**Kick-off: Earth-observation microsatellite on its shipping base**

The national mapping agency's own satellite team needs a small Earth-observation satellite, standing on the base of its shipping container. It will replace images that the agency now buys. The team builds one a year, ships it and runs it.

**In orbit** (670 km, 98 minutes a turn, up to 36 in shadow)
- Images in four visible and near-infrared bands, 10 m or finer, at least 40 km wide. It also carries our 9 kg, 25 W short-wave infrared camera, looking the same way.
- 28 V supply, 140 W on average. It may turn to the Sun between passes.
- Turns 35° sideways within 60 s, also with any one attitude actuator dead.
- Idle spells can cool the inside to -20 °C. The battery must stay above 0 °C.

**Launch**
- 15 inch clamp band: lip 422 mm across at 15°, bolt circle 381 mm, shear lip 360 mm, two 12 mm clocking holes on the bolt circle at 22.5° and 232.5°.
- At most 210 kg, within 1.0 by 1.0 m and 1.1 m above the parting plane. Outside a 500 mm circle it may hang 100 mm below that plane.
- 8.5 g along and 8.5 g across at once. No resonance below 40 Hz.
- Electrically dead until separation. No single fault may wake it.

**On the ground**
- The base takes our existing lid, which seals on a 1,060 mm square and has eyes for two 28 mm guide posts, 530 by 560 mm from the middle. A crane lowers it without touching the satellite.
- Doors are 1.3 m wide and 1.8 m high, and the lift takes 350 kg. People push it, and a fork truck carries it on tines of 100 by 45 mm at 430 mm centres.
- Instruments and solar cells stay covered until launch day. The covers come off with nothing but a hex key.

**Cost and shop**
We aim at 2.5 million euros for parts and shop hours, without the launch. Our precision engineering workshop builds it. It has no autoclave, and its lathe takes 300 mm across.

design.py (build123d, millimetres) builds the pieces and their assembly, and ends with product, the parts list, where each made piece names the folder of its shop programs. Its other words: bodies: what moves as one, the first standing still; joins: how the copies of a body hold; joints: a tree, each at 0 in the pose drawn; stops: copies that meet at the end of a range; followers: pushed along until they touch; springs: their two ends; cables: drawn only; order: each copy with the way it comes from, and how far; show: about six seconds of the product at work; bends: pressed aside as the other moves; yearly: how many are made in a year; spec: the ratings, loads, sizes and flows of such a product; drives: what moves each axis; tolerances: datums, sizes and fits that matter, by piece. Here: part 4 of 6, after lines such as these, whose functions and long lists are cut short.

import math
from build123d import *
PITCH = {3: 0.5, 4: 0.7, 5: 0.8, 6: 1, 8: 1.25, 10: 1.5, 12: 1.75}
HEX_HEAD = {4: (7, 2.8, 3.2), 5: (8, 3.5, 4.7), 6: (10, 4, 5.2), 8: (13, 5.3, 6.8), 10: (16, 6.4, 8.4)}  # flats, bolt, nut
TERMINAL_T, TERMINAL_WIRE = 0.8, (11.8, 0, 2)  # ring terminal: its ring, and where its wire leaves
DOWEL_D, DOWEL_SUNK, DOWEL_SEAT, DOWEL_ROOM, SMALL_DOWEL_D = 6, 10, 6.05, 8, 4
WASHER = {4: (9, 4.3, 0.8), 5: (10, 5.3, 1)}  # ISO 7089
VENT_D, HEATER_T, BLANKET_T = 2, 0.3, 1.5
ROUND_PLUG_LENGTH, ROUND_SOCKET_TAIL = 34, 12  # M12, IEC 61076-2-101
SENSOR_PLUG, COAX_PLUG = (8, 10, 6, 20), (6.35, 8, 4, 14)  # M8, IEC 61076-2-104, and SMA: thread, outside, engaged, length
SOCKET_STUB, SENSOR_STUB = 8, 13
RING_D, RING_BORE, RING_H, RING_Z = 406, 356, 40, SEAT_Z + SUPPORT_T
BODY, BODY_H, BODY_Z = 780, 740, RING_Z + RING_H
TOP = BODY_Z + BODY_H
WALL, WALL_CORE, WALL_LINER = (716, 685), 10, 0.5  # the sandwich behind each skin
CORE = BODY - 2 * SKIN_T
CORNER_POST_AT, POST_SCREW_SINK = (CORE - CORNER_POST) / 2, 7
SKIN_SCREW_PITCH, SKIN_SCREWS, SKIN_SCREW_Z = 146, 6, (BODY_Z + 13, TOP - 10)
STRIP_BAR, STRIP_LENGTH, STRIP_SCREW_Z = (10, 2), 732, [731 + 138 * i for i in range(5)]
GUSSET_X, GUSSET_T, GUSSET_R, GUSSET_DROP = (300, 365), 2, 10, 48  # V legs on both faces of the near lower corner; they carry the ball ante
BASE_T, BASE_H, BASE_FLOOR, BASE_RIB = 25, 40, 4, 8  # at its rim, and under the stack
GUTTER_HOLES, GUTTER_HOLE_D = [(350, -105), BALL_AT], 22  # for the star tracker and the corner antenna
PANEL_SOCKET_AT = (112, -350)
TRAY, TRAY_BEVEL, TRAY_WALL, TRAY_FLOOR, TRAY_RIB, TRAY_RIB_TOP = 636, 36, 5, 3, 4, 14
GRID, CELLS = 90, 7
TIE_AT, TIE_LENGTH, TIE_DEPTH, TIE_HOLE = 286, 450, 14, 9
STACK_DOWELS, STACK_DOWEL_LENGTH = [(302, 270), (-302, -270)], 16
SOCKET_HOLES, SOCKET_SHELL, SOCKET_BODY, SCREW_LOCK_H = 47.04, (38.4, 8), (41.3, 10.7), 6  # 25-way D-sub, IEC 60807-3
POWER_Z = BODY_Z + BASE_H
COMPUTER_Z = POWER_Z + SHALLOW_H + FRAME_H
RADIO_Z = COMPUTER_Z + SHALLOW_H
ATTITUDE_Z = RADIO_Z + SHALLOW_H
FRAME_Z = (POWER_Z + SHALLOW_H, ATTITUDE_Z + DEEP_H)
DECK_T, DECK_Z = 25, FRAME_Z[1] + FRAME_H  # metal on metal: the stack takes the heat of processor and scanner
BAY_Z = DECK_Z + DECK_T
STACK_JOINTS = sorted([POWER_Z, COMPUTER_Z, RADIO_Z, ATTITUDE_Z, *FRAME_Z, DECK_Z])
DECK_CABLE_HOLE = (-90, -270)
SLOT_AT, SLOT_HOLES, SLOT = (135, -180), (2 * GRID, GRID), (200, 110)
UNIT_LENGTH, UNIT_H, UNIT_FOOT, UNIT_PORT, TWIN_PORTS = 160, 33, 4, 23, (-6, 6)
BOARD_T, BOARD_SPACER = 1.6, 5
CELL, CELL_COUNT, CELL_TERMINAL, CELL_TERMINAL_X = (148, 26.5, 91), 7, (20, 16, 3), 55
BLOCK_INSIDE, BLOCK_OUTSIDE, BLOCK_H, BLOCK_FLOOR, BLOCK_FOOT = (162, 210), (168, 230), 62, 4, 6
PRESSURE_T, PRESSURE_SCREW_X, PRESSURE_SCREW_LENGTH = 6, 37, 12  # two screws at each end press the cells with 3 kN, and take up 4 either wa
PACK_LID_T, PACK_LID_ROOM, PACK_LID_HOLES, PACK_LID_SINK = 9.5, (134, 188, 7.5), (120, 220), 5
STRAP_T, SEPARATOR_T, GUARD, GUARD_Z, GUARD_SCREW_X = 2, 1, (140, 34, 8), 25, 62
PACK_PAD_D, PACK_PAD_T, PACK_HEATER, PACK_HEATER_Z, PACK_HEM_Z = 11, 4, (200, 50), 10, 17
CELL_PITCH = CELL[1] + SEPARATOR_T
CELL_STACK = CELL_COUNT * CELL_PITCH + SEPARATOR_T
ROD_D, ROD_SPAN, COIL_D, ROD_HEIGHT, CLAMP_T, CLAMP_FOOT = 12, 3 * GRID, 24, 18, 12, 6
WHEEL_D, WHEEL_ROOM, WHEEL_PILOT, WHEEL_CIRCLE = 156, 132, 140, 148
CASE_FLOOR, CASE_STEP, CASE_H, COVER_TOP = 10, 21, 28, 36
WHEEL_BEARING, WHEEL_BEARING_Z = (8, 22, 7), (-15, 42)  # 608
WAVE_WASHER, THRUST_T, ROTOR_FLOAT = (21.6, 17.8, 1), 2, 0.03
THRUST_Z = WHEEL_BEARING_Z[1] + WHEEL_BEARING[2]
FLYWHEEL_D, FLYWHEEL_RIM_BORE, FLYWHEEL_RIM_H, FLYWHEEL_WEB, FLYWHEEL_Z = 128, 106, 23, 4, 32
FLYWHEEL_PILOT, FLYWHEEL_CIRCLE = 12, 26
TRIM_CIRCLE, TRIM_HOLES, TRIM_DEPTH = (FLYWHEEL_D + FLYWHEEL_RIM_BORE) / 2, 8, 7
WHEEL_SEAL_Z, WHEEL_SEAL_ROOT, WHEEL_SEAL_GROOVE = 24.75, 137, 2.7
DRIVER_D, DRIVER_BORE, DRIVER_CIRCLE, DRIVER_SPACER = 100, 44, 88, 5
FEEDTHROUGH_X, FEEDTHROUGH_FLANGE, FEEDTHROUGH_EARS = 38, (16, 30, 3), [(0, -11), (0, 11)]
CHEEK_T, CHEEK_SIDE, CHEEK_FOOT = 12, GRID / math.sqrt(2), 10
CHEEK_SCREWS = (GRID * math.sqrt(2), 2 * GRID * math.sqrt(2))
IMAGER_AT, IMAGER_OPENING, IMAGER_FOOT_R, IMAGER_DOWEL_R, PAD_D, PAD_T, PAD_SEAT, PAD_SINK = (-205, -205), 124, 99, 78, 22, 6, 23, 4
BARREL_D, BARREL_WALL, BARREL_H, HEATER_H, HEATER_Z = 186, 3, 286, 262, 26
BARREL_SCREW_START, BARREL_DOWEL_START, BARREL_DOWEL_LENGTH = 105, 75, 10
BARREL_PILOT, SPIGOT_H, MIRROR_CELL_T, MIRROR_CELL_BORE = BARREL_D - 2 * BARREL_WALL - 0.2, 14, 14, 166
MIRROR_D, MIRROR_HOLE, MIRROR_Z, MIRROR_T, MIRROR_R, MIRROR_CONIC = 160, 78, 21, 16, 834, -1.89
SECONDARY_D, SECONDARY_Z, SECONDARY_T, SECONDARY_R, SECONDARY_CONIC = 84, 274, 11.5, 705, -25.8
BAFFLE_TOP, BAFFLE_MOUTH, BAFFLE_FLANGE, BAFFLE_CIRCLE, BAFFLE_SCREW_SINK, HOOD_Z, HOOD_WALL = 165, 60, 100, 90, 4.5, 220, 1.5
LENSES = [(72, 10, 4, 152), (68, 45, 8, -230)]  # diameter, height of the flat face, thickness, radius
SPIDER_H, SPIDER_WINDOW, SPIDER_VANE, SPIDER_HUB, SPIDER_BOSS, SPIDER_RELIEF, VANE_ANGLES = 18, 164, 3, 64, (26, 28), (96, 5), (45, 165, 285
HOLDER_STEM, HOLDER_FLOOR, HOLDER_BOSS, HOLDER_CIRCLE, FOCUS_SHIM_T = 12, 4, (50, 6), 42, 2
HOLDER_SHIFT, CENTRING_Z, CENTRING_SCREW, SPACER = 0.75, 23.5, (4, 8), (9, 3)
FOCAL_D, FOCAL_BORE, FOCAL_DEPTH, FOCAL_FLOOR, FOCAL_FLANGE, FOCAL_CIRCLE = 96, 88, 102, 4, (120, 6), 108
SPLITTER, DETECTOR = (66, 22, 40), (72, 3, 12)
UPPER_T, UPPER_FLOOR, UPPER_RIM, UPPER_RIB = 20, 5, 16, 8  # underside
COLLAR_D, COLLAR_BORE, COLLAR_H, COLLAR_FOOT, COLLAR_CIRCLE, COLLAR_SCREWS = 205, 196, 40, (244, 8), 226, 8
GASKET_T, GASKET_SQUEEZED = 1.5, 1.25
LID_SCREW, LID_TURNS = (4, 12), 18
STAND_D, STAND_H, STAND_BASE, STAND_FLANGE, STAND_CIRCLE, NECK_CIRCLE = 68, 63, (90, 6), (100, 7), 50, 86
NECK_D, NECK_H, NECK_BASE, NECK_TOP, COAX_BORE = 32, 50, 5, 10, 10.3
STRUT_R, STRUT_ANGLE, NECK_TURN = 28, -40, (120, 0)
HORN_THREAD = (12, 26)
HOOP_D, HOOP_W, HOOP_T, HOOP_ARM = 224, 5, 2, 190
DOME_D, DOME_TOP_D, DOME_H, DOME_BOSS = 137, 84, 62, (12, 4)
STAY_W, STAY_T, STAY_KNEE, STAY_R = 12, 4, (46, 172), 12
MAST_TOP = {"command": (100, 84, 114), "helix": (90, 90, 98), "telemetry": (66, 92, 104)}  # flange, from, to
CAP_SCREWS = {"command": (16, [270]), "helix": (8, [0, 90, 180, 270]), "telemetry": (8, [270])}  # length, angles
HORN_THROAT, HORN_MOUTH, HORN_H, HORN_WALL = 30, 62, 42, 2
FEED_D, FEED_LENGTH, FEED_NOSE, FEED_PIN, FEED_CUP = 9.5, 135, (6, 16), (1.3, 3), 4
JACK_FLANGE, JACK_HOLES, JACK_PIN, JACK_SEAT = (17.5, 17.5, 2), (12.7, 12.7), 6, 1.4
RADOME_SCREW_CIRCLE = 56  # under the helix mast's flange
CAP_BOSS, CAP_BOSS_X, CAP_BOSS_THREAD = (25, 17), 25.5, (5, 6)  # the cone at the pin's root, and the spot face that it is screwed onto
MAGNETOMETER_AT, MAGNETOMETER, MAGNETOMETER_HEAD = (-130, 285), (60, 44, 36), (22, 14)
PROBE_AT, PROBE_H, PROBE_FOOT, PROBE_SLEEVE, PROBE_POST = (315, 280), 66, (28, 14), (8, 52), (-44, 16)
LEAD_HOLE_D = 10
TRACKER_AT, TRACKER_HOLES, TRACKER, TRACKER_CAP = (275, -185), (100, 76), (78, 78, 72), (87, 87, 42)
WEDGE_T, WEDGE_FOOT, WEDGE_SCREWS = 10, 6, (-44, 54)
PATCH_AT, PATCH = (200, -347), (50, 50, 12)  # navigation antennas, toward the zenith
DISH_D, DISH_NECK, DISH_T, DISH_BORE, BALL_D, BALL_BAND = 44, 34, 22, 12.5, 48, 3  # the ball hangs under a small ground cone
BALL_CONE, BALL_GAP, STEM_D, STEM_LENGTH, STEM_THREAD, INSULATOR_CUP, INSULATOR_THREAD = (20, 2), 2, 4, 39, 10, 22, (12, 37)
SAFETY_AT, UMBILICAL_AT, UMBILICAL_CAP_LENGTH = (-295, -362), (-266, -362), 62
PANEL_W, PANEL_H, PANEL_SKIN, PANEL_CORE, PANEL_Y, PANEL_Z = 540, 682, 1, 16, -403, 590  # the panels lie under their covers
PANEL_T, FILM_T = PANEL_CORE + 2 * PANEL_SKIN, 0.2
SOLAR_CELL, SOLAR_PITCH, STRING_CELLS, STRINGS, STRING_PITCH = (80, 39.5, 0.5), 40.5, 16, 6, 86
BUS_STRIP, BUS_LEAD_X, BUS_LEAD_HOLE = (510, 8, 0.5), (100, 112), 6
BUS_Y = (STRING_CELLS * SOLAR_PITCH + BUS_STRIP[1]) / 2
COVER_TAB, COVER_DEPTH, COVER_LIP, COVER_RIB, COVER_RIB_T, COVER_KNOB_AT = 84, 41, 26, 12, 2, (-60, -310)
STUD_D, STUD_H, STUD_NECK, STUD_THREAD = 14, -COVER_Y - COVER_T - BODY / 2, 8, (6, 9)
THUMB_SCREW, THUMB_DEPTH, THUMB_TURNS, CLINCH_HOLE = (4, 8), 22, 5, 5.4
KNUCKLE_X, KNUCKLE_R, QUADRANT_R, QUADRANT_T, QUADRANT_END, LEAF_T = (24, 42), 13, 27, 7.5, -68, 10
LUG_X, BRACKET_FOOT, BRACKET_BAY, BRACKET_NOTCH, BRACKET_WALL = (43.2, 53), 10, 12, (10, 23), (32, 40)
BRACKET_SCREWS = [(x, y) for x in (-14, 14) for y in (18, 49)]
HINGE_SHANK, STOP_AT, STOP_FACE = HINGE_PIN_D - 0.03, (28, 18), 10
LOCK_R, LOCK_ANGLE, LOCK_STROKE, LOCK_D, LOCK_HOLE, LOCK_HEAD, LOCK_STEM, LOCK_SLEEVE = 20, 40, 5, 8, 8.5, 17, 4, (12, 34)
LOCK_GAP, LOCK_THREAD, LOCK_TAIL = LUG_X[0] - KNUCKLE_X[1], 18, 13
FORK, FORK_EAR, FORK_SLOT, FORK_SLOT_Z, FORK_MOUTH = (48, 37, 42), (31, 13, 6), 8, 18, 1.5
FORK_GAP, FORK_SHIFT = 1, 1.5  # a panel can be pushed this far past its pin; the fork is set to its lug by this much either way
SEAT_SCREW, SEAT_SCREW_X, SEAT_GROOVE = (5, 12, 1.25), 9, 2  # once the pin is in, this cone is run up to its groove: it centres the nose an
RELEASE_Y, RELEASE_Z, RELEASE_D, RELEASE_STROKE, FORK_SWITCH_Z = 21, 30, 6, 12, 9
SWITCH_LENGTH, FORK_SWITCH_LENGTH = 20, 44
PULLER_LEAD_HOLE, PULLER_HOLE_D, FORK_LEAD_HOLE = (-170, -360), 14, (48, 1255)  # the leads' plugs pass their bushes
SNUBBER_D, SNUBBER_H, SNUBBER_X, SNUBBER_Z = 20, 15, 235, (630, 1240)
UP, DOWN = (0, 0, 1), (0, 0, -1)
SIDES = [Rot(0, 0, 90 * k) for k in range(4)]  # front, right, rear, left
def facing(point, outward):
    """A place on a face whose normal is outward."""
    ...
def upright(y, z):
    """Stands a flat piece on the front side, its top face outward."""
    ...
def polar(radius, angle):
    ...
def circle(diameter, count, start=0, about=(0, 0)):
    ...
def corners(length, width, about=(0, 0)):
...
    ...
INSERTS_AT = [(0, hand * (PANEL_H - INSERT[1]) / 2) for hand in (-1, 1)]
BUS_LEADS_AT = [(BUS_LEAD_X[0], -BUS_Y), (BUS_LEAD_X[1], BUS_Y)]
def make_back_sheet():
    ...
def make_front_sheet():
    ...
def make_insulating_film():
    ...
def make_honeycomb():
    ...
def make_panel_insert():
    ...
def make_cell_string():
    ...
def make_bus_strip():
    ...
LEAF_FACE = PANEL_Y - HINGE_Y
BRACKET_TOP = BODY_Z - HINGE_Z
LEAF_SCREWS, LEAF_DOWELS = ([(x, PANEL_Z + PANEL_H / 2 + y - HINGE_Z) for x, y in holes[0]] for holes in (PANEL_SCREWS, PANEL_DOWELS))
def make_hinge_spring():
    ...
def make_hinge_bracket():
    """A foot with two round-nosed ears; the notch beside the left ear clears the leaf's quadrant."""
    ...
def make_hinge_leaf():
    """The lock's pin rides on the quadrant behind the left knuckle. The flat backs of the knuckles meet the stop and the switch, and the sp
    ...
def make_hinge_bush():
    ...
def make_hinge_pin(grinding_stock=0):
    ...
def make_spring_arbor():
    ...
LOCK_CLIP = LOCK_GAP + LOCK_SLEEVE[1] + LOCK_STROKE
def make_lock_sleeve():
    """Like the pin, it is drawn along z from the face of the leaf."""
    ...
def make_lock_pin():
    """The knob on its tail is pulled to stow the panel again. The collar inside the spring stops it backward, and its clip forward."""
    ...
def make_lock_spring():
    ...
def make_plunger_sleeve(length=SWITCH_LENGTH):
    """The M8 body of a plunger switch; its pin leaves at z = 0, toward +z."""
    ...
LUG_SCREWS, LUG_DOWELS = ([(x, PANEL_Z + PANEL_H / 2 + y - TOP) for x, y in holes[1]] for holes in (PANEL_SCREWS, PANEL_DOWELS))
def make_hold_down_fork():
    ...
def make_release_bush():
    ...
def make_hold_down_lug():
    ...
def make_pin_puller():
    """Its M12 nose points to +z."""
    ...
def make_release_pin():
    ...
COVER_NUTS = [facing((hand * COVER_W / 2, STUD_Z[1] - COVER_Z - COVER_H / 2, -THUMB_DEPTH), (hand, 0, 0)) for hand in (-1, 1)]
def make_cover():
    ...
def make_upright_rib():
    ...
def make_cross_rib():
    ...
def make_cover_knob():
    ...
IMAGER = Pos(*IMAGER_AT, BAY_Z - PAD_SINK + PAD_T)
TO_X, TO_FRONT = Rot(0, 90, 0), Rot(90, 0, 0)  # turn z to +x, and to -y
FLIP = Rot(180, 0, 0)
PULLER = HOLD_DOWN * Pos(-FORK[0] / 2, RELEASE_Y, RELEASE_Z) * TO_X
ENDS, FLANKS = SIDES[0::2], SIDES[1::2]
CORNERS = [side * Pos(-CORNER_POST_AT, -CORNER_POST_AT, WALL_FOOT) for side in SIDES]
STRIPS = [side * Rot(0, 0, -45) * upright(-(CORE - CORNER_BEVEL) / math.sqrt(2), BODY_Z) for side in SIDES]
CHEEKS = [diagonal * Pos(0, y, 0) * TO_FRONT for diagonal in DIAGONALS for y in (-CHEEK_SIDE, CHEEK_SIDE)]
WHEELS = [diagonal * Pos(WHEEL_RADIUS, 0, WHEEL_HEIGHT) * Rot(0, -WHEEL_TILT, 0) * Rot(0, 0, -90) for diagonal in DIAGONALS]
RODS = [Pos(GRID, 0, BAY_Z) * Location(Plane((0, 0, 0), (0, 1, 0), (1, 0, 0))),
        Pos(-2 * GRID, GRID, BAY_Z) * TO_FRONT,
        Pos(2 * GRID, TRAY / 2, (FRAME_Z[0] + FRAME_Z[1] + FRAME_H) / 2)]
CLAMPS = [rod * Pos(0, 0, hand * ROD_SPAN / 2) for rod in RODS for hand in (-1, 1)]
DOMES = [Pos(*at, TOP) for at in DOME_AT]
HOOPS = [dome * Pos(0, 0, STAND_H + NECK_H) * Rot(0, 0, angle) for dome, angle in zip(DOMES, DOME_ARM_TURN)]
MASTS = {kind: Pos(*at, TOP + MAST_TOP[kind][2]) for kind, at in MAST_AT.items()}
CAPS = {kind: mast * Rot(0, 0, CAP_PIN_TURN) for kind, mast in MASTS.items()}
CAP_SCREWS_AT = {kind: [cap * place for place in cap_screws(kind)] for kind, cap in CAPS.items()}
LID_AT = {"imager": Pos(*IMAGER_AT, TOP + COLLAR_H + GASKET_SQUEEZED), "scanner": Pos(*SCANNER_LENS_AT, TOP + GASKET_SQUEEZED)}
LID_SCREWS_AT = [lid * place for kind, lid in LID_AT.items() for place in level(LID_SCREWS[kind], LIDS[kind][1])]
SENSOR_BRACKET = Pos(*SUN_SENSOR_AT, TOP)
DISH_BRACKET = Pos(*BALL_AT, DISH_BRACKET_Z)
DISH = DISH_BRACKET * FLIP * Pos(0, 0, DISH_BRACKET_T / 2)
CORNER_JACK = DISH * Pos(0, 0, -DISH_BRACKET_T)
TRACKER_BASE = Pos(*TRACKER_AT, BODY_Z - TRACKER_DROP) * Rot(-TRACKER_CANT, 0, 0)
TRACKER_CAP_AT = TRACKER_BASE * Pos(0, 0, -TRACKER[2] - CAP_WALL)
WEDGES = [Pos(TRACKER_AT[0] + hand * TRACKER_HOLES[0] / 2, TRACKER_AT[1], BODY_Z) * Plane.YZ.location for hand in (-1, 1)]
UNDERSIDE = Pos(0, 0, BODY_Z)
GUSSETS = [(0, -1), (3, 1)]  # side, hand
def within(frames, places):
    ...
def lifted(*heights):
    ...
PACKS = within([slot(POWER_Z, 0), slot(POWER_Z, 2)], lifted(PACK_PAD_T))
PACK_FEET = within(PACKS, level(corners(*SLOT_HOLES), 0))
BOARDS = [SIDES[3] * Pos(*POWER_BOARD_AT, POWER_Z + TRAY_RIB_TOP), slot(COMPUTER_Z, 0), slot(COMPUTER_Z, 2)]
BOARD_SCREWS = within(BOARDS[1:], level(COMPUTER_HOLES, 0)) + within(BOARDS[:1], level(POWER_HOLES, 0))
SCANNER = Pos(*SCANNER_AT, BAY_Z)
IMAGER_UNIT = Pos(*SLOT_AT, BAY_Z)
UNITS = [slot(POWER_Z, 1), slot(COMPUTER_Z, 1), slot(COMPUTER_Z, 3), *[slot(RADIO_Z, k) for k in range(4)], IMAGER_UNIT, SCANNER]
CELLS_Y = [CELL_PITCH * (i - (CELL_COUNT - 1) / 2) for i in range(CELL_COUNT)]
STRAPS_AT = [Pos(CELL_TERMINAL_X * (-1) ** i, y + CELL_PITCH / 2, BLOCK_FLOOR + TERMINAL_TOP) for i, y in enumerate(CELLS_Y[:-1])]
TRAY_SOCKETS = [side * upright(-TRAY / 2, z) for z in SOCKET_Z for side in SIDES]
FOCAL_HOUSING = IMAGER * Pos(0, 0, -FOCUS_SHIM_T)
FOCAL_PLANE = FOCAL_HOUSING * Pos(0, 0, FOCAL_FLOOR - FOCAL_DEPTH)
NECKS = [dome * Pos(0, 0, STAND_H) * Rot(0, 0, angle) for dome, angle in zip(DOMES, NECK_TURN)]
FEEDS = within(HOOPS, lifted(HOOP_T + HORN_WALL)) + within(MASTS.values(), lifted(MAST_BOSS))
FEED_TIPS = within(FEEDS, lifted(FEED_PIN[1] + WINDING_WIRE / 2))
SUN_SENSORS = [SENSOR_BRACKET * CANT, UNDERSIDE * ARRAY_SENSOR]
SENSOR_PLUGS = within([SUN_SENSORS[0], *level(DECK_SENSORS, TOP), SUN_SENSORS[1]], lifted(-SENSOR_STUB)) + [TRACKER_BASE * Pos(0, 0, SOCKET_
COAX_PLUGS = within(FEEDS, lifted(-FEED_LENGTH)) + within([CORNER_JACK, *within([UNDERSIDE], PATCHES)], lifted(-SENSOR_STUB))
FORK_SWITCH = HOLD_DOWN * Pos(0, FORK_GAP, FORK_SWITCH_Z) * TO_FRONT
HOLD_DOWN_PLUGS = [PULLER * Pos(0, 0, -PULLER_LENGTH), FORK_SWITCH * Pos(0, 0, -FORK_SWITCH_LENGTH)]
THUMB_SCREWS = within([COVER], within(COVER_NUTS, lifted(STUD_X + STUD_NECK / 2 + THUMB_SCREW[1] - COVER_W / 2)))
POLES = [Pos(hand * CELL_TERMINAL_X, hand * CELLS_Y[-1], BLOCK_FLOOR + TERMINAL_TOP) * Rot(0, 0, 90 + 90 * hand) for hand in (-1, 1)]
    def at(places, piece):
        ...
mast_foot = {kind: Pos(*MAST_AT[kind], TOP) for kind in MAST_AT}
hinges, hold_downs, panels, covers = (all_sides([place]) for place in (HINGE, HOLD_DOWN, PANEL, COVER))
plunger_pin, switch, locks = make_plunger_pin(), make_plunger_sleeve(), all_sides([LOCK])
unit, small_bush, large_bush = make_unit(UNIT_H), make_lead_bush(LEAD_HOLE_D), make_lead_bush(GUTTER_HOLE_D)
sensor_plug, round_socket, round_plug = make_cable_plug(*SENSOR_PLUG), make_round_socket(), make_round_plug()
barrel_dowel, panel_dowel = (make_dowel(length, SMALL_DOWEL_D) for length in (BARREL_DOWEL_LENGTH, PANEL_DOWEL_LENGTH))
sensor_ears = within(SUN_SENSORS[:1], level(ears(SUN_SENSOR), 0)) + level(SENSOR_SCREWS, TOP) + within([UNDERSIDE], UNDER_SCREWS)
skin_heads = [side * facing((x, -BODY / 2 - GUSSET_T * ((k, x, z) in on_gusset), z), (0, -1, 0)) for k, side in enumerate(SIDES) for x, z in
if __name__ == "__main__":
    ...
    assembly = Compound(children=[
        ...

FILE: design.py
        *at(level(SEPARATION_AT, RING_Z + 2, DOWN), switch),  # Separation switch
        *at(level(SEPARATION_AT, RING_Z, DOWN), plunger_pin),  # Separation switch pin
        Pos(0, 0, BODY_Z) * make_base_plate(),  # Base plate-1
        *at(level(TIES_AT, POWER_Z - TIE_DEPTH + TIE_LENGTH), make_tie_rod()),  # Tie rod
        *at(lifted(POWER_Z, COMPUTER_Z, RADIO_Z), make_shallow_tray()),  # Shallow tray
        Pos(0, 0, ATTITUDE_Z) * make_deep_tray(),  # Deep tray-1
        *at(lifted(*FRAME_Z), make_interface_frame()),  # Interface frame
        *at([place for z in STACK_JOINTS for place in level(STACK_DOWELS, z - DOWEL_SUNK)], make_dowel(STACK_DOWEL_LENGTH)),  # Stack dowel
        Pos(0, 0, DECK_Z) * make_instrument_deck(),  # Instrument deck-1
        *at(level(TIES_AT, BAY_Z), make_ring(16, 8.4, 1.6)),  # Tie washer
        *at(level(TIES_AT, BAY_Z + 1.6), make_nut(8)),  # Tie nut
        *at(TRAY_SOCKETS, make_tray_socket()),  # Tray socket
        *at(within(TRAY_SOCKETS, [Pos(*ear, 1) * Rot(0, 0, 30) for ear in SOCKET_EARS]), make_screw_lock()),  # Screw lock
        *at(TRAY_SOCKETS, make_trunk_plug()),  # Trunk plug
        *at(within(TRAY_SOCKETS, level(SOCKET_EARS, 2 + SCREW_LOCK_H)), make_cap_screw(3, 5)),  # Plug screw
        *at(CORNERS, make_corner_post()),  # Corner post
        *at(level(POSTS_AT, BODY_Z + POST_SCREW_SINK, DOWN), make_cap_screw(6, 30)),  # Post foot screw
        Pos(0, 0, TOP) * make_upper_deck(),  # Upper deck-1
        *at(level(POSTS_AT, TOP - POST_SCREW_SINK), make_cap_screw(6, 25)),  # Post head screw
        *at(all_sides([upright(-CORE / 2, BODY_Z)]), make_skin()),  # Skin
        *at(all_sides([upright(WALL_CORE - CORE / 2, WALL_Z)]), make_wall_layer(WALL_CORE)),  # Wall core
        *at(all_sides([upright(WALL_CORE + WALL_LINER - CORE / 2, WALL_Z)]), make_wall_layer(WALL_LINER)),  # Wall liner
        *at([SIDES[k] * Pos(hand * sum(GUSSET_X) / 2, 0, 0) * upright(-BODY / 2, SKIN_SCREW_Z[0]) for k, hand in GUSSETS], make_corner_gusset()),  # Corner gusset
        *at(skin_heads, make_button_screw(4, 10)),  # Skin screw
        *at(STRIPS, make_corner_strip()),  # Corner strip
        *at(within(STRIPS, [Pos(0, z - BODY_Z, STRIP_BAR[1]) for z in STRIP_SCREW_Z]), make_cap_screw(3, 8)),  # Strip screw
        *at(all_sides([Pos(x, -BODY / 2, z) * TO_FRONT for x, z in STUDS_AT]), make_cover_stud()),  # Cover stud
        *at(all_sides([facing((x, -CORE / 2, z), (0, 1, 0)) for x, z in STUDS_AT]), make_nut(6)),  # Stud nut
        *at(all_sides([Pos(x, -BODY / 2, z) * TO_FRONT for x in (-SNUBBER_X, SNUBBER_X) for z in SNUBBER_Z]), make_ring(SNUBBER_D, 0, SNUBBER_H)),  # Snubber
        *at(level(GUTTER_HOLES, BODY_Z, DOWN), large_bush),  # Gutter bush
        *at(all_sides(level([PANEL_SOCKET_AT], BODY_Z)), round_socket),  # Panel socket
        *at(all_sides(level([PANEL_SOCKET_AT], BODY_Z)), round_plug),  # Panel plug
        *at(level(SEPARATION_AT, POWER_Z + TRAY_FLOOR), small_bush),  # Tray bush
        Pos(*DECK_CABLE_HOLE, DECK_Z + TRAY_FLOOR) * large_bush,  # Imager bush-1
        *at(all_sides(level([PULLER_LEAD_HOLE], TOP)), make_lead_bush(PULLER_HOLE_D)),  # Deck bush
        *at(all_sides([Pos(FORK_LEAD_HOLE[0], -BODY / 2, FORK_LEAD_HOLE[1]) * TO_FRONT]), large_bush),  # Skin bush

        *at(PACKS, make_battery_block()),  # Battery block
        *at(within(PACKS, [Pos(0, y, BLOCK_FLOOR) for y in CELLS_Y]), make_battery_cell()),  # Battery cell
        *at(within(PACKS, [upright(SEPARATOR_T - CELL_STACK / 2 + i * CELL_PITCH, BLOCK_FLOOR + CELL[2] / 2) for i in range(CELL_COUNT + 1)]), make_cell_separator()),  # Cell separator
        *at(within(PACKS, within(ENDS, [upright(-CELL_STACK / 2, BLOCK_FLOOR + CELL[2] / 2)])), make_pressure_plate()),  # Pressure plate
        *at(within(PACKS, pressure_screws(CELL_STACK / 2 + PRESSURE_T + PRESSURE_SCREW_LENGTH)), make_set_screw(6, PRESSURE_SCREW_LENGTH)),  # Pressure screw
        *at(within(PACKS, STRAPS_AT), make_cell_strap()),  # Cell strap
        *at(within(within(PACKS, STRAPS_AT), level(STRAP_HOLES, STRAP_T)), make_button_screw(4, 6)),  # Strap screw
        *at(within(PACKS, POLES), make_ring_terminal()),  # Pole terminal
        *at(within(within(PACKS, POLES), lifted(TERMINAL_T)), make_button_screw(4, 6)),  # Pole screw
        *at(within(PACKS, [GUARD_AT]), make_battery_guard()),  # Battery guard
        *at(within(PACKS, within([GUARD_AT], level(GUARD_HOLES, GUARD[2]))), make_cap_screw(4, 16)),  # Guard screw
        *at(within(PACKS, within(FLANKS, [upright(-BLOCK_OUTSIDE[0] / 2, PACK_HEATER_Z + PACK_HEATER[1] / 2)])), make_plate(*PACK_HEATER, HEATER_T)),  # Battery heater
        *at(within(PACKS, lifted(BLOCK_FLOOR + CELL[2])), make_battery_lid()),  # Battery lid
        *at(within(PACKS, level(corners(*PACK_LID_HOLES), BLOCK_FLOOR + CELL[2] + PACK_LID_T - PACK_LID_SINK)), make_cap_screw(4, 45)),  # Battery lid screw
        *at(within(lifted(-PACK_PAD_T, BLOCK_FOOT), PACK_FEET), make_battery_pad()),  # Battery pad
        *at(within(PACK_FEET, lifted(BLOCK_FOOT + PACK_PAD_T)), make_ring(*WASHER[5])),  # Battery washer
        *at(within(PACK_FEET, lifted(BLOCK_FOOT + PACK_PAD_T + WASHER[5][2])), make_cap_screw(5, 25)),  # Battery screw
        *at(PACKS, make_battery_blanket()),  # Battery blanket
        *at(BOARD_SCREWS, make_ring(10, 5.3, BOARD_SPACER)),  # Board spacer
        BOARDS[0] * Pos(0, 0, BOARD_SPACER) * make_power_board(),  # Power board-1
        *at(within(BOARDS[1:], lifted(BOARD_SPACER)), make_computer_board()),  # Computer board
        *at(within(BOARD_SCREWS, lifted(BOARD_SPACER + BOARD_T)), make_cap_screw(5, 16)),  # Board screw
        UNITS[0] * make_unit(2 * UNIT_H),  # Charge regulator-1
        *at(UNITS[1:3], unit),  # Navigation receiver
        *at([UNITS[3], UNITS[6]], unit),  # X-band transmitter
        *at(UNITS[4:6], make_unit(UNIT_H, TWIN_PORTS)),  # S-band transceiver
        IMAGER_UNIT * make_unit(4 * UNIT_H),  # Image processor-1
        SCANNER * make_scanner(),  # Infrared scanner-1
        *at(within(UNITS, level(corners(*SLOT_HOLES), UNIT_FOOT)), make_cap_screw(5, 16)),  # Unit screw
        Pos(0, 0, ATTITUDE_Z + TRAY_RIB_TOP) * make_rate_sensor(),  # Rate sensor-1
        *at(level(corners(GRID, GRID), ATTITUDE_Z + TRAY_RIB_TOP + UNIT_FOOT), make_cap_screw(5, 16)),  # Rate sensor screw
        *at(within(RODS, [Pos(0, ROD_HEIGHT, 0)]), make_rod_core()),  # Torque rod core
        *at(within(RODS, [Pos(0, ROD_HEIGHT, 0)]), make_rod_coil()),  # Torque rod coil
        *at(CLAMPS, make_rod_clamp()),  # Torque rod clamp
        *at(within(CLAMPS, [facing((x, CLAMP_FOOT, 0), (0, 1, 0)) for x in (-GRID / 2, GRID / 2)]), make_cap_screw(5, 12)),  # Clamp screw

        *at(CHEEKS, make_wheel_cheek()),  # Wheel cheek
        *at(within(CHEEKS, [facing((x, CHEEK_FOOT, 0), (0, 1, 0)) for x in CHEEK_SCREWS]), make_cap_screw(5, 20)),  # Cheek screw
        *at(WHEELS, make_wheel_case()),  # Wheel case
        *at(WHEELS, make_wheel_cover()),  # Wheel cover
        *at(within(WHEELS, lifted(WHEEL_SEAL_Z)), make_wheel_seal()),  # Wheel seal
        *at(WHEELS, make_motor_stator()),  # Wheel stator
        *at(WHEELS, make_motor_rotor()),  # Wheel rotor
        *at(WHEELS, make_wheel_shaft()),  # Wheel shaft
        *at(within(WHEELS, lifted(FLYWHEEL_Z)), make_flywheel()),  # Flywheel
        *at(within(WHEELS, level(circle(FLYWHEEL_CIRCLE, 3), FLYWHEEL_Z + FLYWHEEL_WEB)), make_cap_screw(3, 10)),  # Flywheel screw
        *at(within(within(WHEELS, lifted(FLYWHEEL_Z)), [TRIM_PLANES[0][0], TRIM_PLANES[1][TRIM_HOLES // 2]]), make_set_screw(4, 5)),  # Trim screw
        *at(within(WHEELS, lifted(*WHEEL_BEARING_Z)), make_bearing_inner_ring()),  # Bearing inner ring
        *at(within(WHEELS, lifted(*WHEEL_BEARING_Z)), make_bearing_outer_ring()),  # Bearing outer ring
        *at(within(WHEELS, lifted(THRUST_Z)), make_thrust_ring()),  # Thrust ring
        *at(within(WHEELS, lifted(THRUST_Z + THRUST_T)), make_wave_washer(*WAVE_WASHER)),  # Wave washer

        *at(within(WHEELS, level(DRIVER_SCREWS, CASE_FLOOR)), make_ring(6, 3.2, DRIVER_SPACER)),  # Driver spacer
        *at(within(WHEELS, lifted(CASE_FLOOR + DRIVER_SPACER)), make_wheel_driver()),  # Wheel driver
        *at(within(WHEELS, level(DRIVER_SCREWS, CASE_FLOOR + DRIVER_SPACER + BOARD_T)), make_cap_screw(3, 10)),  # Driver screw
        *at(within(WHEELS, [Pos(FEEDTHROUGH_X, 0, 0)]), make_feedthrough()),  # Wheel socket
        *at(within(WHEELS, level(FEEDTHROUGH_SCREWS, -FEEDTHROUGH_FLANGE[2], DOWN)), make_cap_screw(3, 8)),  # Wheel socket screw
        *at(within(WHEELS, [Pos(FEEDTHROUGH_X, 0, 0)]), round_plug),  # Wheel plug
        *at(within(WHEELS, level(circle(WHEEL_CIRCLE, 6), COVER_TOP)), make_cap_screw(3, 16)),  # Wheel cover screw
        *at(within(WHEELS, level(WHEEL_MOUNTS, COVER_TOP)), make_cap_screw(4, 45)),  # Wheel screw

        IMAGER * make_mirror_cell(),  # Mirror cell-1
        *at(within([IMAGER], level(IMAGER_FEET, -PAD_T)), make_insulating_pad()),  # Insulating pad
        *at(within([IMAGER], level(IMAGER_DOWELS, PAD_SINK - PAD_T - DOWEL_SUNK)), make_dowel(STACK_DOWEL_LENGTH)),  # Imager dowel
        *at(within([IMAGER], level(IMAGER_FEET, MIRROR_CELL_T)), make_cap_screw(6, 30)),  # Imager screw
        IMAGER * make_baffle(),  # Baffle-1
        *at(within([IMAGER], level(circle(BAFFLE_CIRCLE, 3), BAFFLE_SCREW_SINK, DOWN)), make_cap_screw(4, 16)),  # Baffle screw
        IMAGER * Pos(0, 0, MIRROR_Z) * make_optic(MIRROR_D, MIRROR_HOLE, MIRROR_T, MIRROR_R, MIRROR_CONIC),  # Primary mirror-1
        IMAGER * Pos(0, 0, LENSES[0][1]) * make_optic(LENSES[0][0], 0, *LENSES[0][2:]),  # Field lens-1
        IMAGER * Pos(0, 0, LENSES[1][1]) * make_optic(LENSES[1][0], 0, *LENSES[1][2:]),  # Corrector lens-1
        IMAGER * Pos(0, 0, MIRROR_CELL_T) * make_barrel(),  # Barrel-1
        IMAGER * Pos(0, 0, HEATER_Z) * make_barrel_heater(),  # Barrel heater-1
        IMAGER * Pos(0, 0, HEATER_Z) * make_wrap(BARREL_D + 2 * HEATER_T + 0.2, BLANKET_T, HEATER_H),  # Barrel blanket-1
        IMAGER * Pos(0, 0, SPIDER_Z) * make_spider(),  # Spider-1
        *at(within([IMAGER], [p for z in BARREL_ROWS for p in radial(z, BARREL_SCREW_START)]), make_button_screw(4, 10)),  # Barrel screw
        *at(within([IMAGER], [p for z in BARREL_ROWS for p in radial(z, BARREL_DOWEL_START, BARREL_D / 2 - BARREL_DOWEL_LENGTH)]), barrel_dowel),  # Barrel dowel
        IMAGER * Pos(0, 0, HOLDER_Z) * make_mirror_holder(),  # Mirror holder-1
        *at(within([IMAGER], level(HOLDER_SCREWS, SPACER_Z)), make_focus_compensator()),  # Focus compensator
        *at(within([IMAGER], level(HOLDER_SCREWS, SPIDER_Z + SPIDER_H)), make_ring(*WASHER[4])),  # Holder washer
        *at(within([IMAGER], level(HOLDER_SCREWS, SPIDER_Z + SPIDER_H + WASHER[4][2])), make_cap_screw(4, 16)),  # Holder screw
        *at(within([IMAGER], radial(SPIDER_Z + CENTRING_Z, BARREL_SCREW_START, HOLDER_STEM / 2 + CENTRING_SCREW[1])), make_set_screw(*CENTRING_SCREW)),  # Centring screw
        IMAGER * Pos(0, 0, HOLDER_Z) * FLIP * make_optic(SECONDARY_D, 0, SECONDARY_T, -SECONDARY_R, SECONDARY_CONIC),  # Secondary mirror-1
        FOCAL_HOUSING * make_focus_shim(),  # Focus shim-1
        FOCAL_HOUSING * make_focal_housing(),  # Focal housing-1
        FOCAL_HOUSING * Pos(0, 0, -FOCAL_DEPTH) * make_wrap(FOCAL_D + 0.1, BLANKET_T, FOCAL_DEPTH - FOCAL_FLANGE[1]),  # Focal blanket-1
        *at(within([FOCAL_HOUSING], level(circle(FOCAL_CIRCLE, 3, 60), -FOCAL_FLANGE[1], DOWN)), make_cap_screw(4, 20)),  # Focal housing screw
        FOCAL_PLANE * make_ring(FOCAL_BORE - 4, 0, BOARD_T),  # Detector carrier-1
        FOCAL_PLANE * Pos(0, 0, BOARD_T) * make_plate(*SPLITTER),  # Spectral splitter-1
        *at(within([FOCAL_PLANE], [Pos(0, hand * (SPLITTER[1] + DETECTOR[1]) / 2, z) for hand in (-1, 1) for z in (4, 20)]), make_plate(*DETECTOR)),  # Line detector

        Pos(*IMAGER_AT, TOP) * make_collar(),  # Collar-1
        *at(level(COLLAR_SCREWS_AT, TOP + COLLAR_FOOT[1]), make_button_screw(4, 12)),  # Collar screw
        LID_AT["imager"] * make_lid("imager"),  # Lid-1
        LID_AT["scanner"] * make_lid("scanner"),  # Scanner lid-1
        LID_AT["imager"] * Pos(0, 0, -GASKET_T) * make_lid_gasket("imager"),  # Lid gasket-1
        LID_AT["scanner"] * Pos(0, 0, -GASKET_T) * make_lid_gasket("scanner"),  # Scanner gasket-1
        *at(LID_SCREWS_AT, make_button_screw(*LID_SCREW)),  # Lid screw
        *at(DOMES, make_antenna_stand()),  # Antenna stand
        *at(NECKS, make_antenna_neck()),  # Antenna neck
        *at(within(NECKS, [Pos(*polar(STRUT_R, STRUT_ANGLE))]), make_dowel(NECK_H)),  # Neck strut
        *at(within(DOMES, level(circle(NECK_CIRCLE, 3, 30), STAND_H + NECK_BASE)), make_bolt(5, 12)),  # Neck bolt
        *at(HOOPS, make_antenna_hoop()),  # Antenna hoop
        *at(within(HOOPS, lifted(HOOP_T)), make_antenna_horn()),  # Antenna horn
        *at(within(HOOPS, lifted(HOOP_T)), make_dome()),  # Dome
        *at(within(HOOPS, lifted(HOOP_T)), make_antenna_stay()),  # Antenna stay
        *at(within(HOOPS, lifted(HOOP_T + DOME_H + STAY_T)), make_button_screw(4, 10)),  # Dome screw
        *at(within(HOOPS, [Pos(HOOP_ARM, 0, HOOP_T + STAY_T)]), make_button_screw(4, 10)),  # Stay screw
        *at(within(HOOPS, [Pos(HOOP_ARM, 0, 0) * FLIP]), make_nut(4)),  # Stay nut
        mast_foot["command"] * make_mast("command"),  # Command mast-1
        mast_foot["helix"] * make_mast("helix"),  # Helix mast-1
        mast_foot["telemetry"] * make_mast("telemetry"),  # Telemetry mast-1
        MASTS["command"] * make_radiator("command"),  # Command radiator-1
        MASTS["helix"] * make_radiator("helix"),  # Helix radiator-1
        MASTS["telemetry"] * make_radiator("telemetry"),  # Telemetry radiator-1
        *at(within([mast_foot["helix"]], level(circle(RADOME_SCREW_CIRCLE, 3), MAST_TOP["helix"][1], DOWN)), make_cap_screw(3, 16)),  # Radiator screw
        *at(FEEDS, make_feed_line()),  # Feed line
        *at(FEED_TIPS[:2], make_winding("horn")),  # Horn winding
        FEED_TIPS[3] * make_winding("mast"),  # Mast winding-1
        *at(FEED_TIPS[2::2], make_winding("telemetry")),  # Telemetry winding
        *at(COAX_PLUGS, make_cable_plug(*COAX_PLUG)),  # Coaxial plug
        CAPS["command"] * make_cap("command"),  # Command cap-1
        CAPS["helix"] * make_cap("helix"),  # Helix cap-1
        CAPS["telemetry"] * make_cap("telemetry"),  # Telemetry cap-1
        CAPS["command"] * CAP_HANDLE * make_cap_handle(),  # Cap handle-1
        *at(CAP_SCREWS_AT["command"], make_cap_screw(3, CAP_SCREWS["command"][0])),  # Long cap screw
        *at(CAP_SCREWS_AT["helix"] + CAP_SCREWS_AT["telemetry"], make_cap_screw(3, CAP_SCREWS["helix"][0])),  # Cap screw
        *at(level(FITTING_SCREWS + CANT_SCREWS_AT, TOP - UPPER_FLOOR, DOWN), make_cap_screw(4, 12)),  # Fitting screw
        Pos(*MAGNETOMETER_AT, TOP) * make_magnetometer(),  # Magnetometer-1
        SENSOR_BRACKET * make_sensor_bracket(),  # Sensor bracket-1
        SENSOR_BRACKET * SIGHT_AT * make_sensor_sight(),  # Sensor sight-1
        *at(SUN_SENSORS, make_sun_sensor()),  # Sun sensor
        Pos(*PROBE_AT, TOP) * make_probe(),  # Plasma probe-1
        *at(within([UNDERSIDE], PATCHES), make_sensor(PATCH, plug=COAX_PLUG)),  # Navigation antenna
        *at(within(sensor_ears, lifted(3)), make_button_screw(4, 8)),  # Sensor screw
        *at(SENSOR_PLUGS, sensor_plug),  # Sensor plug

        *at(WEDGES, make_tracker_wedge()),  # Tracker wedge
        *at(level(WEDGE_SCREWS_AT, BODY_Z - WEDGE_FOOT, DOWN), make_cap_screw(4, 12)),  # Wedge screw
        TRACKER_BASE * make_star_tracker(),  # Star tracker-1
        *at(within([TRACKER_BASE], level(corners(*TRACKER_HOLES), -4, DOWN)), make_button_screw(4, 10)),  # Tracker screw
        TRACKER_CAP_AT * make_tracker_cap(),  # Tracker cap-1
        TRACKER_CAP_AT * facing((TRACKER[0] / 2 + 5, 0, TRACKER_CAP[2] - 12), (1, 0, 0)) * make_set_screw(4, 5),  # Tracker cap screw-1
        DISH_BRACKET * make_dish_bracket(),  # Dish bracket-1
        *at(within([DISH_BRACKET], within(LEG_SCREWS, lifted(GUSSET_T))), make_button_screw(6, 16)),  # Dish screw
        DISH * make_dish(),  # Dish-1
        DISH * Pos(0, 0, DISH_T) * make_feed_insulator(),  # Feed insulator-1
        DISH * Pos(0, 0, DISH_T + BALL_GAP) * make_ball_radiator(),  # Ball radiator-1
        CORNER_JACK * make_corner_jack(),  # Corner jack-1
        *at(within([CORNER_JACK], level(corners(*JACK_HOLES), -JACK_FLANGE[2], DOWN)), make_cap_screw(3, 25)),  # Corner jack screw
        Pos(*SAFETY_AT, BODY_Z) * round_socket,  # Safety socket-1
        Pos(*SAFETY_AT, BODY_Z) * round_plug,  # Safety plug-1
        Pos(*UMBILICAL_AT, BODY_Z) * round_socket,  # Umbilical socket-1
        Pos(*UMBILICAL_AT, BODY_Z) * make_round_plug(UMBILICAL_CAP_LENGTH),  # Umbilical plug-1

        *at(hinges, make_hinge_bracket()),  # Hinge bracket
        *at(within(hinges, level(BRACKET_SCREWS, BRACKET_TOP - BRACKET_FOOT, DOWN)), make_button_screw(6, 20)),  # Bracket screw
        *at(within(hinges, level([(-STOP_AT[0], STOP_AT[1])], STOP_FACE + HEX_HEAD[6][1], DOWN)), make_bolt(6, 12)),  # Stop bolt
        *at(within(hinges, level([STOP_AT], STOP_FACE + 2, DOWN)), switch),  # Hinge switch
        *at(within(hinges, level([STOP_AT], STOP_FACE - 1, DOWN)), plunger_pin),  # Hinge switch pin
        *at(locks, make_lock_sleeve()),  # Lock sleeve
        *at(locks, make_lock_pin()),  # Lock pin
        *at(within(locks, lifted(LOCK_HEAD)), make_lock_spring()),  # Lock spring
        *at(within(locks, lifted(LOCK_CLIP)), make_e_clip(3.2, 7, 0.6)),  # Lock pin clip
        *at(within(locks, lifted(LOCK_CLIP + 4)), make_knurled_nut()),  # Lock knob
        *at(hinges, make_hinge_leaf()),  # Hinge leaf
        *at(within(hinges, [facing((hand * KNUCKLE_X[1], 0, 0), (hand, 0, 0)) for hand in (-1, 1)]), make_hinge_bush()),  # Hinge bush
        *at(within(hinges, [TO_X]), make_hinge_pin()),  # Hinge pin
        *at(within(hinges, [Pos(LUG_X[1] + 0.25, 0, 0) * TO_X * Rot(0, 0, 180)]), make_e_clip(6, 12, 0.7)),  # Hinge pin clip
        *at(within(hinges, [Pos(0.5 - KNUCKLE_X[0], 0, 0) * TO_X]), make_spring_arbor()),  # Spring arbor
        *at(hinges, make_hinge_spring()),  # Hinge spring
        *at(within(hinges, [facing((x, LEAF_FACE + 5, z), (0, 1, 0)) for x, z in LEAF_SCREWS]), make_cap_screw(5, 16)),  # Leaf screw
        *at(within(hinges, [facing((x, LEAF_FACE + LEAF_T, z), (0, -1, 0)) for x, z in LEAF_DOWELS]), panel_dowel),  # Leaf dowel
        *at(panels, make_back_sheet()),  # Back sheet
        *at(within(panels, lifted(PANEL_SKIN)), make_honeycomb()),  # Honeycomb
        *at(within(panels, level(INSERTS_AT, PANEL_SKIN)), make_panel_insert()),  # Panel insert
        *at(within(panels, lifted(PANEL_T - PANEL_SKIN)), make_front_sheet()),  # Front sheet
        *at(within(panels, lifted(PANEL_T)), make_insulating_film()),  # Insulating film
        *at(within(panels, [Pos(STRING_PITCH * (i - (STRINGS - 1) / 2), 0, PANEL_T + FILM_T) for i in range(STRINGS)]), make_cell_string()),  # Cell string
        *at(within(panels, [Pos(0, y, PANEL_T + FILM_T) for y in (-BUS_Y, BUS_Y)]), make_bus_strip()),  # Bus strip
        *at(within(panels, level(BUS_LEADS_AT, 0, DOWN)), make_lead_bush(BUS_LEAD_HOLE, PANEL_T)),  # Panel bush
        *at(hold_downs, make_hold_down_lug()),  # Hold-down lug
        *at(within(hold_downs, [facing((x, -5, z), (0, 1, 0)) for x, z in LUG_SCREWS]), make_cap_screw(5, 16)),  # Lug screw
        *at(within(hold_downs, [facing((x, 0, z), (0, -1, 0)) for x, z in LUG_DOWELS]), panel_dowel),  # Lug dowel
        *at(within(hold_downs, [Pos(SEAT_SCREW_X, FORK_GAP + SEAT_GROOVE, RELEASE_Z) * TO_FRONT]), make_cone_screw(*SEAT_SCREW)),  # Seat screw
        *at(hold_downs, make_hold_down_fork()),  # Hold-down fork
        *at(within(hold_downs, [facing((hand * FORK_SLOT / 2, RELEASE_Y, RELEASE_Z), (hand, 0, 0)) for hand in (-1, 1)]), make_release_bush()),  # Release bush
        *at(all_sides(level(FORK_SCREWS, TOP + FORK_EAR[2])), make_ring(*WASHER[5])),  # Fork washer
        *at(all_sides(level(FORK_SCREWS, TOP + FORK_EAR[2] + WASHER[5][2])), make_cap_screw(5, 16)),  # Fork screw
        *at(all_sides([FORK_SWITCH]), make_plunger_sleeve(FORK_SWITCH_LENGTH)),  # Fork switch
        *at(within(hold_downs, [Pos(0, 0, FORK_SWITCH_Z) * TO_FRONT]), plunger_pin),  # Fork switch pin
        *at(all_sides([PULLER]), make_pin_puller()),  # Pin puller
        *at(all_sides([PULLER]), make_release_pin()),  # Release pin
        *at(all_sides(HOLD_DOWN_PLUGS), sensor_plug),  # Hold-down plug
        *at(covers, make_cover()),  # Cover
        *at(within(covers, [Location(Plane((-COVER_RIB_T / 2, 0, 0), (0, 1, 0), (1, 0, 0)))]), make_upright_rib()),  # Upright rib
        *at(within(covers, [Pos(0, COVER_RIB_T / 2, 0) * TO_FRONT]), make_cross_rib()),  # Cross rib
        *at(within(covers, [Pos(*COVER_KNOB_AT)]), make_cover_knob()),  # Cover knob
        *at(within(covers, COVER_NUTS), make_clinch_nut()),  # Cover nut
        *at(all_sides(THUMB_SCREWS), make_thumb_screw()),  # Cover screw
    ])


# The product

ALLOY, SHEET_ALLOY, STAINLESS = "aluminium 6061-T6", "aluminium 5052-H32", "stainless steel 303"
WHITE, RED, DARK_RED, BLACK = "#e4e2de paint", "#b02a1c paint", "#7a1420 paint", "#2b2a2b paint"
BARE, OLIVE = "aluminium", "#45463e paint"


def made(finish, *names, material=ALLOY, **more):
    return {name: {"folder": name.lower().replace(" ", "_").replace("-", "_"), "material": material, "finish": finish, **more} for name in names}


def bought(name, finish, material, grams, **more):
    return {"bought": name, "finish": finish, "material": material, "grams": grams, **more}


def standard(name, *names):
    return {piece: {"bought": name, "finish": "stainless steel"} for piece in names}


def thread(d, z0, z1, male=True, pitch=None, at=(0, 0)):
    return [{"male": male, "d": d, "pitch": pitch or PITCH[d], "from": [*at, z0], "to": [*at, z1]}]


def stub_thread(plug, tip, way=1, male=True):
    """The coupling of an M8 x 1 or SMA (1/4-36) connector."""
    return thread(plug[0], tip, tip + way * (plug[2] + male), male, 1 if plug is SENSOR_PLUG else 0.706)


def plunger_switch(piece, newtons, length=SWITCH_LENGTH, socket=False):
    name = f"sprung plunger switch M8 x {length}, changeover, 30 V 1 A, {newtons} N" + ", with M8 socket" * socket
    threads = thread(8, 0, -SWITCH_LENGTH) + stub_thread(SENSOR_PLUG, -length) * socket
    return {piece: bought(name, "stainless steel", "stainless steel", round(0.35 * length), threads=threads),
            f"{piece} pin": bought(name, "stainless steel", "stainless steel", 1)}


def castor(piece, kind, fork_grams):
    name = f"{kind} with a 160 x 40 polyurethane tyre on a nylon hub, plate 140 x 110, 300 kg"
    return {f"{piece} plate": bought(name, "zinc steel", "zinc steel", 723), f"{piece} fork": bought(name, "zinc steel", "zinc steel", fork_grams),
            f"{piece} hub": bought(name, "#b4b4b0 plastic", "PA6", 285), f"{piece} tyre": bought(name, "#6a2e30 plastic", "polyurethane", 350)}


def copies(piece, count, batch=0):
    """The names of one batch of a piece's copies."""
    return [f"{piece}-{batch * count + i + 1}" for i in range(count)]


def one(batch, *pieces):
    return [f"{piece}-{batch + 1}" for piece in pieces]


def point(place, at=(0, 0, 0)):
    return [round(v, 3) for v in (place * Pos(*at)).position]


def way(place, along=UP):
    return [round(v, 5) for v in (place * Pos(*along)).position - place.position]


BRAKED_CASTOR = castor("Braked castor", "swivel castor with a leading brake,", 1016)
MOTOR_NAME = "frameless brushless motor for vacuum, stator 40 x 8, rotor bore 17, 0.1 N m, with Hall sensors"
CAPTIVE_NAME = "captive panel screw M4, self-clinching, knurled head 16, 3.5 travel"
PULLER_NAME = "spring-driven pin puller actuator with shape-memory trigger, 28 V 1.5 A, 220 N, stroke 12, MoS2-coated pin, with end position sensor and M8 socket"
ROD_NAME = "magnetorquer 6 A m2, 28 V 0.1 A: potted copper coil 24 x 257 with two separate windings on an annealed nickel-iron core 12 x 282"
BLANKET_NAME = "multilayer insulation blanket of perforated aluminised polyimide, 10 layers"
FOCAL_NAME = "focal plane assembly: spectral splitter and four line CCDs of 6000 x 10 um"
M12_NOSE, M12_NUT = thread(12, -4, -14, pitch=1), thread(12, -6, -14, False, 1)  # IEC 61076-2-101 coupling
SENSOR_SOCKET = stub_thread(SENSOR_PLUG, -SENSOR_STUB)

PIECES = {
    **made(WHITE, "Sole plate", "End web", "Side web", "Web rib", "Fork tube", "Floor plate", "Rim tube", "Seal ledge", "Lid pin",
           "Floor doubler", "Cross web", "Post socket", "Tow socket", "Tow ring"),
    **made(DARK_RED, "Support foot", "Support column", "Support table", "Support drum", "Support rib", "Support seat", "Helix cap", "Telemetry cap", "Lid"),
    **made("#3c161c paint", "Command cap"),
    **made("#3c161c paint", "Cap handle", threads=thread(CAP_BOSS_THREAD[0], 0, -CAP_BOSS_THREAD[1])),
    **made(WHITE, "Sensor sight"),
    **made(RED, "Cover", "Upright rib", "Cross rib", material=SHEET_ALLOY),
    **made(DARK_RED, "Cover knob", "Tracker cap"),
    **made(BARE, "Guide post", "Post tip", "Launcher ring", "Corner post", "Corner strip", "Pressure plate", "Tracker wedge",
           "Focus compensator", "Torque rod clamp", "Wheel cheek", "Wheel case", "Wheel cover", "Antenna stand",
           "Antenna neck", "Antenna hoop", "Dish bracket", "Hinge bracket", "Hinge leaf", "Panel insert", "Hold-down fork", "Sensor bracket"),
    **made(BARE, "Wall liner", "Front sheet", "Focus shim", "Corner gusset", material=SHEET_ALLOY),
    **made("nickel", "Ball radiator", threads=thread(STEM_D, STEM_THREAD - STEM_LENGTH, -STEM_LENGTH)),

    **made(BARE, "Base plate", threads=[t for at in TIES_AT for t in thread(8, BASE_H, BASE_H - TIE_DEPTH - 2, False, at=at)]),
    **made(BARE, "Antenna horn", threads=thread(HORN_THREAD[0], 0, HORN_WALL - FEED_NOSE[1])),
    **made("#77746e paint", "Upper deck", "Scanner lid"),
    **made(OLIVE, "Dish", threads=thread(INSULATOR_THREAD[0], DISH_T, 0, False)),
    **made("#5a5a56 anodised aluminium", "Hold-down lug", material="aluminium 7075-T6"),
    **made("#8c8472 paint", "Collar"),
    **made(BLACK, "Skin", "Back sheet", material=SHEET_ALLOY),
    **made("black plastic", "Antenna stay", material="PPSU"),
    **made("black anodised aluminium", "Mirror cell", "Baffle", "Spider", "Mirror holder", "Focal housing", "Battery block",
           "Deep tray", "Shallow tray", "Interface frame", "Instrument deck"),
    **made("titanium", "Barrel", material="titanium grade 2", inside=BLACK),
    **made(OLIVE, "Command mast", "Helix mast", "Telemetry mast"),
    **made("#a9a5a3 plastic", "Dome", material="PPSU"),
    **made("#c9a86a plastic", "Command radiator", "Helix radiator", "Telemetry radiator", material="PPSU"),
    **made("white plastic", "Spring arbor", material="acetal (POM)"),
    **made("#8a6a3a plastic", "Insulating pad", "Battery pad", "Battery lid", material="phenolic laminate"),
    **made("white plastic", "Feed insulator", material="PTFE", threads=thread(INSULATOR_THREAD[0], 0, -INSULATOR_THREAD[1])
           + thread(STEM_D, STEM_THREAD - 2 - INSULATOR_THREAD[1], -INSULATOR_THREAD[1], False)),
    **made("black rubber", "Lid seal", material="rubber EPDM"),
    **made("#b5553a plastic", "Cell separator", "Lid gasket", "Scanner gasket", material="silicone"),
    **made("stainless steel", "Tow pin", "Guide pin", "Wheel shaft", "Flywheel", "Thrust ring", material=STAINLESS),
    **made("stainless steel", "Hinge pin", material="stainless steel 420"),
    **made("stainless steel", "Lock pin", material="stainless steel 420", threads=thread(LOCK_STEM, LOCK_CLIP + LOCK_TAIL, LOCK_CLIP + 2.5)),
    **made("stainless steel", "Lock sleeve", material=STAINLESS, threads=thread(LOCK_SLEEVE[0], LOCK_GAP, LOCK_GAP + LOCK_THREAD, pitch=1)),
    **made("stainless steel", "Lock spring", material="stainless steel 304"),
    **made("black anodised aluminium", "Cover stud", threads=thread(STUD_THREAD[0], 0, -STUD_THREAD[1])),
    **made("stainless steel", "Hinge spring", material="stainless spring steel 301"),
    **made(BARE, "Cell strap", material="aluminium 1050-H14"),
    **made("copper", "Bus strip", material="copper"),
    **made("brass", "Horn winding", "Mast winding", "Telemetry winding", material="brass C260"),
    **made("green", "Power board", "Computer board", "Wheel driver", material="FR4"),
    **standard("ISO4762 M3x5", "Plug screw"), **standard("ISO4762 M3x8", "Strip screw", "Wheel socket screw", "Cap screw"), **standard("ISO4762 M3x25", "Corner jack screw"),
    **standard("ISO4762 M3x10", "Flywheel screw", "Driver screw"),
    **standard("ISO4762 M3x16", "Wheel cover screw", "Radiator screw", "Long cap screw"), **standard("ISO4762 M4x12", "Fitting screw", "Wedge screw"),
    **standard("ISO4762 M4x16", "Baffle screw", "Holder screw", "Guard screw"), **standard("ISO4762 M4x20", "Focal housing screw"),
    **standard("ISO4762 M4x45", "Wheel screw", "Battery lid screw"), **standard("ISO4762 M5x12", "Clamp screw"), **standard("ISO4762 M5x20", "Cheek screw"),
    **standard("ISO4762 M5x16", "Board screw", "Unit screw", "Rate sensor screw", "Leaf screw", "Lug screw", "Fork screw"),
    **standard("ISO4762 M6x25", "Post head screw"), **standard("ISO4762 M6x30", "Post foot screw", "Imager screw"),
    **standard("ISO4762 M5x25", "Battery screw"), **standard("ISO4762 M8x35 A4-80", "Ring screw"), **standard("ISO4026 M4x8", "Centring screw"),
    **standard("ISO7089 M4", "Holder washer"), **standard("ISO7089 M5", "Battery washer", "Fork washer"),
    **standard("ISO2338 4x10", "Barrel dowel"), **standard("ISO2338 4x20", "Leaf dowel", "Lug dowel"),
    **standard("ISO7380 M4x6", "Strap screw", "Pole screw", "Earth screw"), **standard("ISO7380 M4x8", "Sensor screw"),
    **standard("ISO7380 M4x10", "Skin screw", "Tracker screw", "Barrel screw", "Stay screw"),
    **standard("ISO7380 M4x12", "Collar screw", "Lid screw"), **standard("ISO7380 M6x16", "Dish screw"),
    **standard("ISO7380 M6x20", "Bracket screw"),
    **standard("ISO4017 M5x12", "Neck bolt"), **standard("ISO4017 M6x12", "Stop bolt"), **standard("ISO4017 M6x25", "Launcher bolt"),
    **standard("ISO4017 M10x20", "Castor bolt"), **standard("ISO4017 M10x35", "Support bolt"), **standard("ISO7089 M10", "Support washer"),
    **standard("ISO4026 M6x10", "Post set screw"), **standard("ISO4026 M6x12", "Pressure screw"), **standard("ISO4026 M4x5", "Tracker cap screw", "Trim screw"),
    **standard("ISO4032 M4", "Stay nut"), **standard("ISO4032 M6", "Stud nut"), **standard("ISO4032 M8", "Tie nut"), **standard("ISO4032 M10", "Castor nut"),
    **standard("ISO7089 M8", "Tie washer"), **standard(f"ROD M8x{TIE_LENGTH}", "Tie rod"),
    **standard("ISO2338 6x16", "Stack dowel", "Imager dowel"), **standard("ISO2338 6x50", "Neck strut"), **standard("DIN466 M4", "Lock knob"),
    **standard("DIN6799 6", "Hinge pin clip"), **standard("DIN6799 3.2", "Lock pin clip"),
    **standard("BEARING 608", "Bearing inner ring", "Bearing outer ring"),
    "Wheel seal": {"bought": "ORING 137x2", "finish": "black rubber", "material": "rubber FKM"},
    "Wave washer": bought("wave spring washer for bearing 608, 21.6 x 17.8 x 0.3, 30 N", "bright steel", "spring steel", 0.3, flexible=True),
    "Tow pin clip": bought("R-clip 2.5 mm, for 9 to 13 mm pin, DIN11024, stainless A2", "stainless steel", "spring steel", 4.1, flexible=True),
    "Cover nut": bought(CAPTIVE_NAME, "stainless steel", STAINLESS, 0.7, threads=thread(THUMB_SCREW[0], 2, -0.9, False)),
    "Cover screw": bought(CAPTIVE_NAME, "stainless steel", STAINLESS, 6, threads=thread(THUMB_SCREW[0], 0, -THUMB_SCREW[1])),
    "Dome screw": bought("PEEK button head screw M4 x 10", "#a09888 plastic", "PEEK", 0.25, threads=thread(4, 0, -10)),
    "Snubber": bought("silicone rubber buffer 20 x 15, 55 Shore A, for vacuum", "black rubber", "silicone", 5.5),
    "Seat screw": bought("set screw with cone point ISO 4027 M5 x 12", "stainless steel", "stainless steel", 1.5,
                         threads=thread(SEAT_SCREW[0], SEAT_SCREW[2] / 2 + SEAT_SCREW[1], SEAT_SCREW[0] / 2)),
    "Release bush": bought("wrapped composite bush 6 x 8 x 6", "bright steel", "mild steel strip with sintered bronze and PTFE lining", 0.99),
    **{name: bought("crimp ring terminal M4, 2.5 mm2, bare", "nickel", "tinned copper", 0.74) for name in ("Earth terminal", "Pole terminal")},
    "Driver spacer": bought("aluminium round spacer M3 x 5, plain, outside 6", BARE, "aluminium", 0.3),
    "Board spacer": bought("aluminium round spacer M5 x 5, plain, outside 10", BARE, "aluminium", 0.8),
    "Tray bush": bought(f"PEEK cable bush for a hole of {LEAD_HOLE_D}", "white plastic", "PEEK", 0.15),
    "Deck bush": bought(f"PEEK cable bush for a hole of {PULLER_HOLE_D}", "white plastic", "PEEK", 0.25),
    **{name: bought(f"PEEK cable bush for a hole of {GUTTER_HOLE_D}", "black plastic", "PEEK", 0.4) for name in ("Gutter bush", "Imager bush", "Skin bush")},
    "Panel bush": bought(f"PEEK cable bush for a hole of {BUS_LEAD_HOLE}, {PANEL_T} long", "white plastic", "PEEK", 0.35),
    "Hinge bush": bought("wrapped composite flanged bush 8 x 10 x 9.5, flange 15", "bright steel", "mild steel strip with sintered bronze and PTFE lining", 2.6),
    **castor("Castor", "swivel castor", 912),
    **BRAKED_CASTOR,
    "Brake pedal": {**BRAKED_CASTOR["Braked castor fork"], "grams": 83},
    "Wheel stator": bought(MOTOR_NAME, "copper", "laminated silicon steel", 61),
    "Wheel rotor": bought(MOTOR_NAME, "nickel", "steel ring with neodymium magnets", 22),
    "Wheel socket": bought("hermetic circular connector M12 A, 8 pins, with two-hole flange, 30 V, 2 A a contact", "stainless steel", "stainless steel", 26, threads=M12_NOSE),
    "Wheel plug": bought("short metal cable plug M12 A, 8 contacts, 30 V, 2 A a contact", "nickel", "brass", 22, threads=M12_NUT),
    "Panel plug": bought("short metal cable plug M12 A, 5 contacts, 60 V 4 A", "nickel", "brass", 22, threads=M12_NUT),
    **{name: bought(f"circular connector M12 A, {kind}", "nickel", "brass", 16, threads=thread(12, 0, ROUND_SOCKET_TAIL, pitch=1) + M12_NOSE) for name, kind in
       {"Safety socket": "4 pins, panel, 250 V, 4 A", "Panel socket": "5 pins, panel, 60 V, 4 A", "Umbilical socket": "12 pins, panel, 30 V, 1.5 A"}.items()},
    "Umbilical plug": bought("blanking plug M12 A, 12 pins", "white plastic", "PA6", 14, threads=M12_NUT),
    **{name: bought(f"short metal cable plug M8, {kind}", "nickel", "brass", 7, threads=stub_thread(SENSOR_PLUG, 0, male=False)) for name, kind in
       {"Sensor plug": "8 contacts, 30 V 1.5 A", "Hold-down plug": "4 contacts, 30 V 3 A"}.items()},
    "Coaxial plug": bought("SMA cable plug, 50 ohm", "gold", "brass", 3.5, threads=stub_thread(COAX_PLUG, 0, male=False)),
    "Feed line": bought("rigid coaxial line 50 ohm, 9.5 x 135, with SMA jack and M6 nose", "gold", "brass", 55,
                        threads=thread(FEED_NOSE[0], 0, -FEED_NOSE[1]) + stub_thread(COAX_PLUG, -FEED_LENGTH)),
    "Corner jack": bought("SMA flange jack, 50 ohm, flange 17.5 square", "gold", "brass", 7, threads=stub_thread(COAX_PLUG, -SENSOR_STUB)),
    "Navigation antenna": bought("satellite navigation patch antenna 50 x 50, with SMA jack", "white plastic", "aluminium", 80, threads=stub_thread(COAX_PLUG, -SENSOR_STUB)),
